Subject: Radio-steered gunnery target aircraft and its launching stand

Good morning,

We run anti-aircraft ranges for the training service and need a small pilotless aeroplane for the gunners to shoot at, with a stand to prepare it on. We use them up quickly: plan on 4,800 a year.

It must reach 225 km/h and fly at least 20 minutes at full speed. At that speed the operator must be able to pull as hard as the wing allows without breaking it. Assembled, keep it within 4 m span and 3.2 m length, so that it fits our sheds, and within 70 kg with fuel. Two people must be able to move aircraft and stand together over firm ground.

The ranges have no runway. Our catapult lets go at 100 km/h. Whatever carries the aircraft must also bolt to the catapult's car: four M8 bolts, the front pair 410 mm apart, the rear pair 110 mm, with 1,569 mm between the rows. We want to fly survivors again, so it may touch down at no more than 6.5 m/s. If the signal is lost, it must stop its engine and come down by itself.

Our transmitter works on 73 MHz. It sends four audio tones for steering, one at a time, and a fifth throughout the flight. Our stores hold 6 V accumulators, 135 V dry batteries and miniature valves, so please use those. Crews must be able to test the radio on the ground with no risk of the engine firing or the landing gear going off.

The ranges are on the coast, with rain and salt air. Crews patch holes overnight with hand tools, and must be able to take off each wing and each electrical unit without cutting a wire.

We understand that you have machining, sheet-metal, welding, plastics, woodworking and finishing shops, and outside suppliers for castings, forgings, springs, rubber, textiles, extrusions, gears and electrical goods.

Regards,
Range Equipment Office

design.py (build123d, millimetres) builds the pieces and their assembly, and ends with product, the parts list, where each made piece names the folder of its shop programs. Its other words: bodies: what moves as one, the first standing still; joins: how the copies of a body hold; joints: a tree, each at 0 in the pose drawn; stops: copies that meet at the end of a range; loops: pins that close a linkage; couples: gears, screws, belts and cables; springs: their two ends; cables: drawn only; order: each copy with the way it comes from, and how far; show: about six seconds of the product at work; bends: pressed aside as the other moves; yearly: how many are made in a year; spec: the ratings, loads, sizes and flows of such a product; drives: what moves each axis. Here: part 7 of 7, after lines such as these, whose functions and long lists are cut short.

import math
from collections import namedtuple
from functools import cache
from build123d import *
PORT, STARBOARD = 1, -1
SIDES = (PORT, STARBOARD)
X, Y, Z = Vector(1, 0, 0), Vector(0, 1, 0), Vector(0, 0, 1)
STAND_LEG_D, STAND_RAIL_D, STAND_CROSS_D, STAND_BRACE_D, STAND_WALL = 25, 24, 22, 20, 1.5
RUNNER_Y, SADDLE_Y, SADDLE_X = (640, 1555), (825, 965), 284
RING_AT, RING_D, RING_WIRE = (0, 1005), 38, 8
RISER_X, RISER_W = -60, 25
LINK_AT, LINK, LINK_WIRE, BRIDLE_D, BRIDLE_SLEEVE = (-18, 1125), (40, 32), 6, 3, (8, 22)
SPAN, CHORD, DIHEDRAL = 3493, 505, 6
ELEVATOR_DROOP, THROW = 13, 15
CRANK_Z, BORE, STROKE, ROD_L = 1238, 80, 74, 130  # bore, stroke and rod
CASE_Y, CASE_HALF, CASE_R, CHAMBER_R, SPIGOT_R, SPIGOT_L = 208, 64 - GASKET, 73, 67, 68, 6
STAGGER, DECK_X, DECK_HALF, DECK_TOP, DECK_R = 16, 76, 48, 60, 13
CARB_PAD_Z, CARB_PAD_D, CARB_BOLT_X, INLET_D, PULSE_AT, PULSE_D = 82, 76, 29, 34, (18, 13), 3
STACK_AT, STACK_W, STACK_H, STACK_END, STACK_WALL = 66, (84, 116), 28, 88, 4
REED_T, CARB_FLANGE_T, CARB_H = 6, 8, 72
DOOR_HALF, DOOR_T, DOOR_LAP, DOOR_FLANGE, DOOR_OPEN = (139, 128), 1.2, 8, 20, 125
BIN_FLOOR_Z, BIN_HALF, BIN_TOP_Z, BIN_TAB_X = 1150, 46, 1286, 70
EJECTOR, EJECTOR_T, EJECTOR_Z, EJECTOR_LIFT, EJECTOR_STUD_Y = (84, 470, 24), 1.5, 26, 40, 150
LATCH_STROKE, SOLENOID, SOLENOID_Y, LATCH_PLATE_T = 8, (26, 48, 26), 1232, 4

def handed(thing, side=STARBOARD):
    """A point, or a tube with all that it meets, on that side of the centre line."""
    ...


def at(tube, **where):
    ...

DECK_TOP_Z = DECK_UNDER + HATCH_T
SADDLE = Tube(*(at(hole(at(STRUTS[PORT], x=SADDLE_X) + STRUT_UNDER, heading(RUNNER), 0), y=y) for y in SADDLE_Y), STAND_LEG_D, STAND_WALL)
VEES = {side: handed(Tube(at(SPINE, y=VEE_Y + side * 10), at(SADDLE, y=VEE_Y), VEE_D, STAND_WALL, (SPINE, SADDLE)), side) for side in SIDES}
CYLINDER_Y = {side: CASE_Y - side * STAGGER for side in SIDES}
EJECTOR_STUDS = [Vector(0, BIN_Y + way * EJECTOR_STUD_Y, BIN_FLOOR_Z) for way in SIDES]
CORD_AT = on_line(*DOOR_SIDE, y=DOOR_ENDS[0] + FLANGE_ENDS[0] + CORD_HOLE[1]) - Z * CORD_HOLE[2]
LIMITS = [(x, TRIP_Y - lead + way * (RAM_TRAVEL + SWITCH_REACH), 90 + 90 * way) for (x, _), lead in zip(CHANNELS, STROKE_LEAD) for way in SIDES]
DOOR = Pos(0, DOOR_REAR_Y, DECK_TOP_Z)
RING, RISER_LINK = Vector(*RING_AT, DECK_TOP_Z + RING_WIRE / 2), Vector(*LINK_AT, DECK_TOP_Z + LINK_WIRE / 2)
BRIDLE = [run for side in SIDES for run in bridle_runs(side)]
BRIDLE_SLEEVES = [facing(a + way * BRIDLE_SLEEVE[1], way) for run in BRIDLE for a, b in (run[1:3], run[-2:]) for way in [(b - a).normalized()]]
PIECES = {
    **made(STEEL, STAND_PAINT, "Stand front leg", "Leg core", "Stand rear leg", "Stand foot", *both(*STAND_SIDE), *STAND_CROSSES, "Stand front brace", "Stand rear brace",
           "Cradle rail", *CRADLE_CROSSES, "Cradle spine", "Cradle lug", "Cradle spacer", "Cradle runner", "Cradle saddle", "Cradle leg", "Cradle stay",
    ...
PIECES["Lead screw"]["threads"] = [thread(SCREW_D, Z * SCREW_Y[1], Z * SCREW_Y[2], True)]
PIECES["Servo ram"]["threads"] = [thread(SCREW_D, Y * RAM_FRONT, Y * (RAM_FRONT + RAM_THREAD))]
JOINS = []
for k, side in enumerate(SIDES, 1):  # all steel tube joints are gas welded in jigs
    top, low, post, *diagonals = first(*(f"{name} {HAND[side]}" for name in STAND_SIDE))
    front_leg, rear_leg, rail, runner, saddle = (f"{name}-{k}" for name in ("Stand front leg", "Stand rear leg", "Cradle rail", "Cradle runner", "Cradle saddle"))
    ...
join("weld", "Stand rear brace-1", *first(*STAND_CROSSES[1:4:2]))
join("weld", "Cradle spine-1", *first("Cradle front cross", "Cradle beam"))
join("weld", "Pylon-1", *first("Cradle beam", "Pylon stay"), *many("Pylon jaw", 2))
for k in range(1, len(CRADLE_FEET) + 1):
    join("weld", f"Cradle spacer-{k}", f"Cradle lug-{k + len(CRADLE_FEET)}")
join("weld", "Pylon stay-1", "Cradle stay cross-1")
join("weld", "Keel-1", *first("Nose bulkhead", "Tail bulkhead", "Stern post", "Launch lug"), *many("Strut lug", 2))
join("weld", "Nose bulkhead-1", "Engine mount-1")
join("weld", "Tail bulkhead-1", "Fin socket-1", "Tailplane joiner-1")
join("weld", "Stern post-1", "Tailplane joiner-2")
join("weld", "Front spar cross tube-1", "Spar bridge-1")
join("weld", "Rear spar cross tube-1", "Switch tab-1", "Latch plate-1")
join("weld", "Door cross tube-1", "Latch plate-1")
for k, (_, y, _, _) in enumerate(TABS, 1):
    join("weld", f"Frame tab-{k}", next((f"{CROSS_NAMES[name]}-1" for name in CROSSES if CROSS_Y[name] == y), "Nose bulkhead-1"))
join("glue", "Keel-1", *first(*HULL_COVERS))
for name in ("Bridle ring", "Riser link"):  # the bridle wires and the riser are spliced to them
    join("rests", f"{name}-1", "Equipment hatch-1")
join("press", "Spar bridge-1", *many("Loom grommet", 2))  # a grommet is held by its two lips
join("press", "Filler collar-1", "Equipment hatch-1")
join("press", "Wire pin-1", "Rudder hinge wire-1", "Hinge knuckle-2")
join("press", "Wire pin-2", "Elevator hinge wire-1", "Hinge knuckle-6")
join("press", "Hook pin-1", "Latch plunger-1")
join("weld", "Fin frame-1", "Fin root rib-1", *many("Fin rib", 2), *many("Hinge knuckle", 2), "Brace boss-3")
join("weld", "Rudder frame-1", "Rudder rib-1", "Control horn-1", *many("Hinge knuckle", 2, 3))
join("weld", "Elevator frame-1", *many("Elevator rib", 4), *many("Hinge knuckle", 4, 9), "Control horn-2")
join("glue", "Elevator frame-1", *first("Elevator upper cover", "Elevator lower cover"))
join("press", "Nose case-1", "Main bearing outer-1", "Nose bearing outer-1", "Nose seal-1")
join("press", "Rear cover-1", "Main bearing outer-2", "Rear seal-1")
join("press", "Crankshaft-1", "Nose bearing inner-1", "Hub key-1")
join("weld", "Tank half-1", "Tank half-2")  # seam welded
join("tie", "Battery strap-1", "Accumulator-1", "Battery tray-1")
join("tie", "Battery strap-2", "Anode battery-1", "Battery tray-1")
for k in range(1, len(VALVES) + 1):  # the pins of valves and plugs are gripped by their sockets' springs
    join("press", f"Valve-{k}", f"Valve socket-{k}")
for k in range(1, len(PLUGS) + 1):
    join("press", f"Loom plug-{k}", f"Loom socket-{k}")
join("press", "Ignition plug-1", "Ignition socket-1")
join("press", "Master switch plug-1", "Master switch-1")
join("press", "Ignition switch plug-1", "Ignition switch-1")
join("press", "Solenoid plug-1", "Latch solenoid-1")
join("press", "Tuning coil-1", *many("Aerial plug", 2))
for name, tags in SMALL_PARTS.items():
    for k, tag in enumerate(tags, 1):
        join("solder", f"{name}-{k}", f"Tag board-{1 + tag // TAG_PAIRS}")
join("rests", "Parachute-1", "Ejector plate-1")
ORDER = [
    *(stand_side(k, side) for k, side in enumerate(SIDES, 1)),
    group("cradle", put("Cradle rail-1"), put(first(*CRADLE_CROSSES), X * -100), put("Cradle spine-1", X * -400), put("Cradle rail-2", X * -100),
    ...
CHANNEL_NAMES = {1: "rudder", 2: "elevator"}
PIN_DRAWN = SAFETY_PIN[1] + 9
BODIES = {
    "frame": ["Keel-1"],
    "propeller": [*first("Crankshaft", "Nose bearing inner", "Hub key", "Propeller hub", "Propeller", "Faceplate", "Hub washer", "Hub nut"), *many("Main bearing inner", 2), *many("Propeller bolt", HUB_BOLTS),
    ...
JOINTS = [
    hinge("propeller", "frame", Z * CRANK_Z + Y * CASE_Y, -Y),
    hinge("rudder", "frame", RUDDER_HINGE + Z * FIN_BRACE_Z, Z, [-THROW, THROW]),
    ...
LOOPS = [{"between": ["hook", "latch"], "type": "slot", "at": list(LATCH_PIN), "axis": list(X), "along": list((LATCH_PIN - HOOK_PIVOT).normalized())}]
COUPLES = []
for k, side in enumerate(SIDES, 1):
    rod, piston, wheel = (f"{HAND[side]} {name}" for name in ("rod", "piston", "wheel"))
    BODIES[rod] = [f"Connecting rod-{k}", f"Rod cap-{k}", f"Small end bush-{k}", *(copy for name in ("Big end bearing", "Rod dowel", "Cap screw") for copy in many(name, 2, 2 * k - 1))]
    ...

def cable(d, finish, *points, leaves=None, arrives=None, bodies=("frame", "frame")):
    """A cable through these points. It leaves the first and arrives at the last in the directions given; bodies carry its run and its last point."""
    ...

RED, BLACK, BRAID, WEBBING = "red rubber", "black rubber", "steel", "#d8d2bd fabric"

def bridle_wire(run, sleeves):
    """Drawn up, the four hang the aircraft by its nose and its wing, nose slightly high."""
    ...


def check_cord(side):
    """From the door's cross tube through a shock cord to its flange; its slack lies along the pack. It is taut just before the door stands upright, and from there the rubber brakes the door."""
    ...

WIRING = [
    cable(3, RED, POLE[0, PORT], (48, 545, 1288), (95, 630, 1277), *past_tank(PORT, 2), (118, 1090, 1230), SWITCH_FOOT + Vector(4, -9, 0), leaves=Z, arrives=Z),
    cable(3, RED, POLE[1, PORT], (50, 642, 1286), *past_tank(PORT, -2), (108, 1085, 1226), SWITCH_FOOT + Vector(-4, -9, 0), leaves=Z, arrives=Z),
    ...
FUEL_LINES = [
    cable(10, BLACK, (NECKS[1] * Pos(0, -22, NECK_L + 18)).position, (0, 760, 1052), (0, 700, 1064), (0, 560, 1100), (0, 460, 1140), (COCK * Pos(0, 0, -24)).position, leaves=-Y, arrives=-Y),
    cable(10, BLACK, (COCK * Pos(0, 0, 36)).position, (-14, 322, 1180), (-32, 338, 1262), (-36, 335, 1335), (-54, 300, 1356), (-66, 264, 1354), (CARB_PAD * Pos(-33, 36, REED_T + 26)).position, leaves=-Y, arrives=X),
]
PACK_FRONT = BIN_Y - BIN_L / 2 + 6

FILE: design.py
RIGGING = [
    *(bridle_wire(run, BRIDLE_SLEEVES[2 * k:2 * k + 2]) for k, run in enumerate(BRIDLE)),
    cable(2, WEBBING, RING + Y * (RING_D + RING_WIRE) / 2, RISER_LINK - Y * (LINK[0] + LINK_WIRE) / 2, leaves=Y, arrives=Y),
    cable(2, WEBBING, RISER_LINK + Y * (LINK[0] + LINK_WIRE) / 2, (RISER_X, 1250, DECK_TOP_Z + 2.5), (RISER_X, 1274, 1309.4), (RISER_X, 1294, 1309.4), (RISER_X, 1308, 1304), (RISER_X, 1319, 1299.2),
          (RISER_X, PACK_FRONT, 1299), leaves=Y, bodies=("frame", "ejector")),
    # The door pulls the lanyard 750 or more out of the pack's front end, and the drogue with it
    cable(2, WEBBING, (DOOR * Pos(handed(CORD_AT - X * DOOR_T))).position, (-118, 1326, 1296), (-BIN_HALF - 60, PACK_FRONT + 16, 1294), leaves=X, arrives=X, bodies=("door", "ejector")),
    *(cord for side in SIDES for cord in check_cord(side)),
    # A breaking cord hangs at each saddle; for a launch it is tied round the strut
    *(cable(2, BLACK, handed(at(SADDLE, y=SADDLE_Y[1] - 12) - X * STAND_LEG_D / 2, side), *((side * x, y, z) for x, y, z in ((268, 953, 1050), (266, 950, 985), (258, 925, 925), (235, 900, 935))),
            handed(at(VEES[PORT], z=985), side) + Vector(side * 6.5, -10 * (side < 0), -6.5), leaves=X * -side) for side in SIDES),
]

product = {
    "name": "Gunnery target on its stand",
    "yearly": 4800,
    "pieces": PIECES,
    "bodies": BODIES,
    "joins": JOINS,
    "joints": JOINTS,
    "stops": [{"joint": "door", "at": DOOR_OPEN, "between": ["Door hinge leaf-1", "Door hinge base-1"]},
              {"joint": "ejector", "at": EJECTOR_LIFT, "between": ["Ejector nut-1", "Parachute bin-1"]}],
    "bends": [[f"Switch leaf-{k}", f"Trip pin-{1 if x > 0 else 2}"] for k, (x, _, _) in enumerate(LIMITS, 1)] + [[f"Centring leaf-{k}", "Trip pin-1"] for k in (1, 2)],
    "loops": LOOPS,
    "couples": COUPLES,
    "springs": [{"copy": f"Ejector spring-{k}", "from": ["frame", list(foot)], "to": ["ejector", list(foot + Z * EJECTOR_Z)]} for k, foot in enumerate(EJECTOR_STUDS, 1)],
    "drives": [{"joint": "propeller", "by": ["Cylinder liner-1", "Piston-1"], "rated": 38, "peak": 44, "speed": 24000},
               *({"joint": name, "by": [f"Servo motor-{k}", f"Motor armature-{k}"], "rated": 9, "peak": 24, "speed": 16} for k, name in CHANNEL_NAMES.items()),
               {"joint": "latch", "by": ["Latch solenoid-1", "Latch plunger-1"], "rated": 10, "peak": 40, "speed": 80}],
    # 6 V rail: accumulator, 12 Ah behind a 15 A fuse, through one pole of the master switch to the receiver's front plug (red, 1.5 mm2, on two blades there and on two each way in the switch's plug); 1.4 A of heaters.
    # 135 V rail: anode battery, 25 mA behind a 0.1 A fuse, through the other pole to the same plug, and on to both tag boards. Both rails share the black return.
    # Receiver: a super-regenerative detector on the tuning coil (grid leak, grid and quench capacitors, choke), two audio stages and a limiter, each coupled by a capacitor from
    # its anode load, and five relay valves, each behind its tone filter, with grid leak, cathode resistor and a capacitor across its relay. Pairs of wires carry the heaters,
    # and a laced bundle takes each valve's grid, anode and cathode to its tags.
    # Four tone relays, one at a time, put 6 V of either sign on the two servo motors through the aft loom. At 3.7 A a motor gives 23 mN m; through 116 : 18 and
    # the M6 thread (friction 0.15) that is 220 N at the ram and 9 N m at the horn, against 6.5 N m of air load. Stalled it takes 9 A.
    # Each limit switch opens its direction and shorts the motor, which stops the ram within 0.3.
    # While both rudder relays rest, their second contacts feed the two centring switches. The one on whose side the ram stands runs it back, and shorts the motor within 0.5 of neutral.
    # The carrier relay feeds the latch solenoid (1 A) and, through the ignition switch and the bulkhead's plug, coil and contact breaker (3 A); the coil fires both plugs.
    # When the signal stops it drops: the engine stops, and the solenoid's spring swings the hook off the door's roller.
    # On the ground the safety pin keeps the door shut without power, and the ignition switch keeps the engine dead while the radio is on.
    # The aerial is a dipole in the two wooden wings, each half on its own plug; its outer ends are tied to ribs and lead nowhere.
    "cables": WIRING + FUEL_LINES + RIGGING,
    "order": ORDER,
    "show": [{"move": {"safety pin": PIN_DRAWN}, "seconds": 0.4},
             {"move": {"propeller": 1080, "rudder": THROW, "elevator": ELEVATOR_DROOP + THROW}, "seconds": 1.8, "steady": True},
             {"move": {"propeller": 2160, "rudder": -THROW, "elevator": 0}, "seconds": 1.9, "steady": True},
             {"move": {"propeller": 2520, "rudder": 0, "elevator": ELEVATOR_DROOP}, "seconds": 1},
             {"move": {"latch": LATCH_STROKE}, "seconds": 0.3}, {"move": {"door": 60, "ejector": EJECTOR_LIFT}, "seconds": 0.6}, {"move": {"door": DOOR_OPEN}, "seconds": 0.6}],
    "spec": {"grams": 60800 + 30000,
             "size": [SPAN, 2819, None], "volts": 6,
             "loads": [{"joint": name, "newton_metres": 9} for name in CHANNEL_NAMES.values()],
             "flows": [{"of": "air", "bar": 0.5, "in": [0, CASE_Y, CRANK_Z + CARB_PAD_Z + REED_T + CARB_H - 10], "out": [DECK_X + STACK_AT, CYLINDER_Y[PORT], CRANK_Z - STACK_END + 4],
                        "open": {"propeller": 180}, "shut": {"propeller": 0}, "bore": 13}]},
}
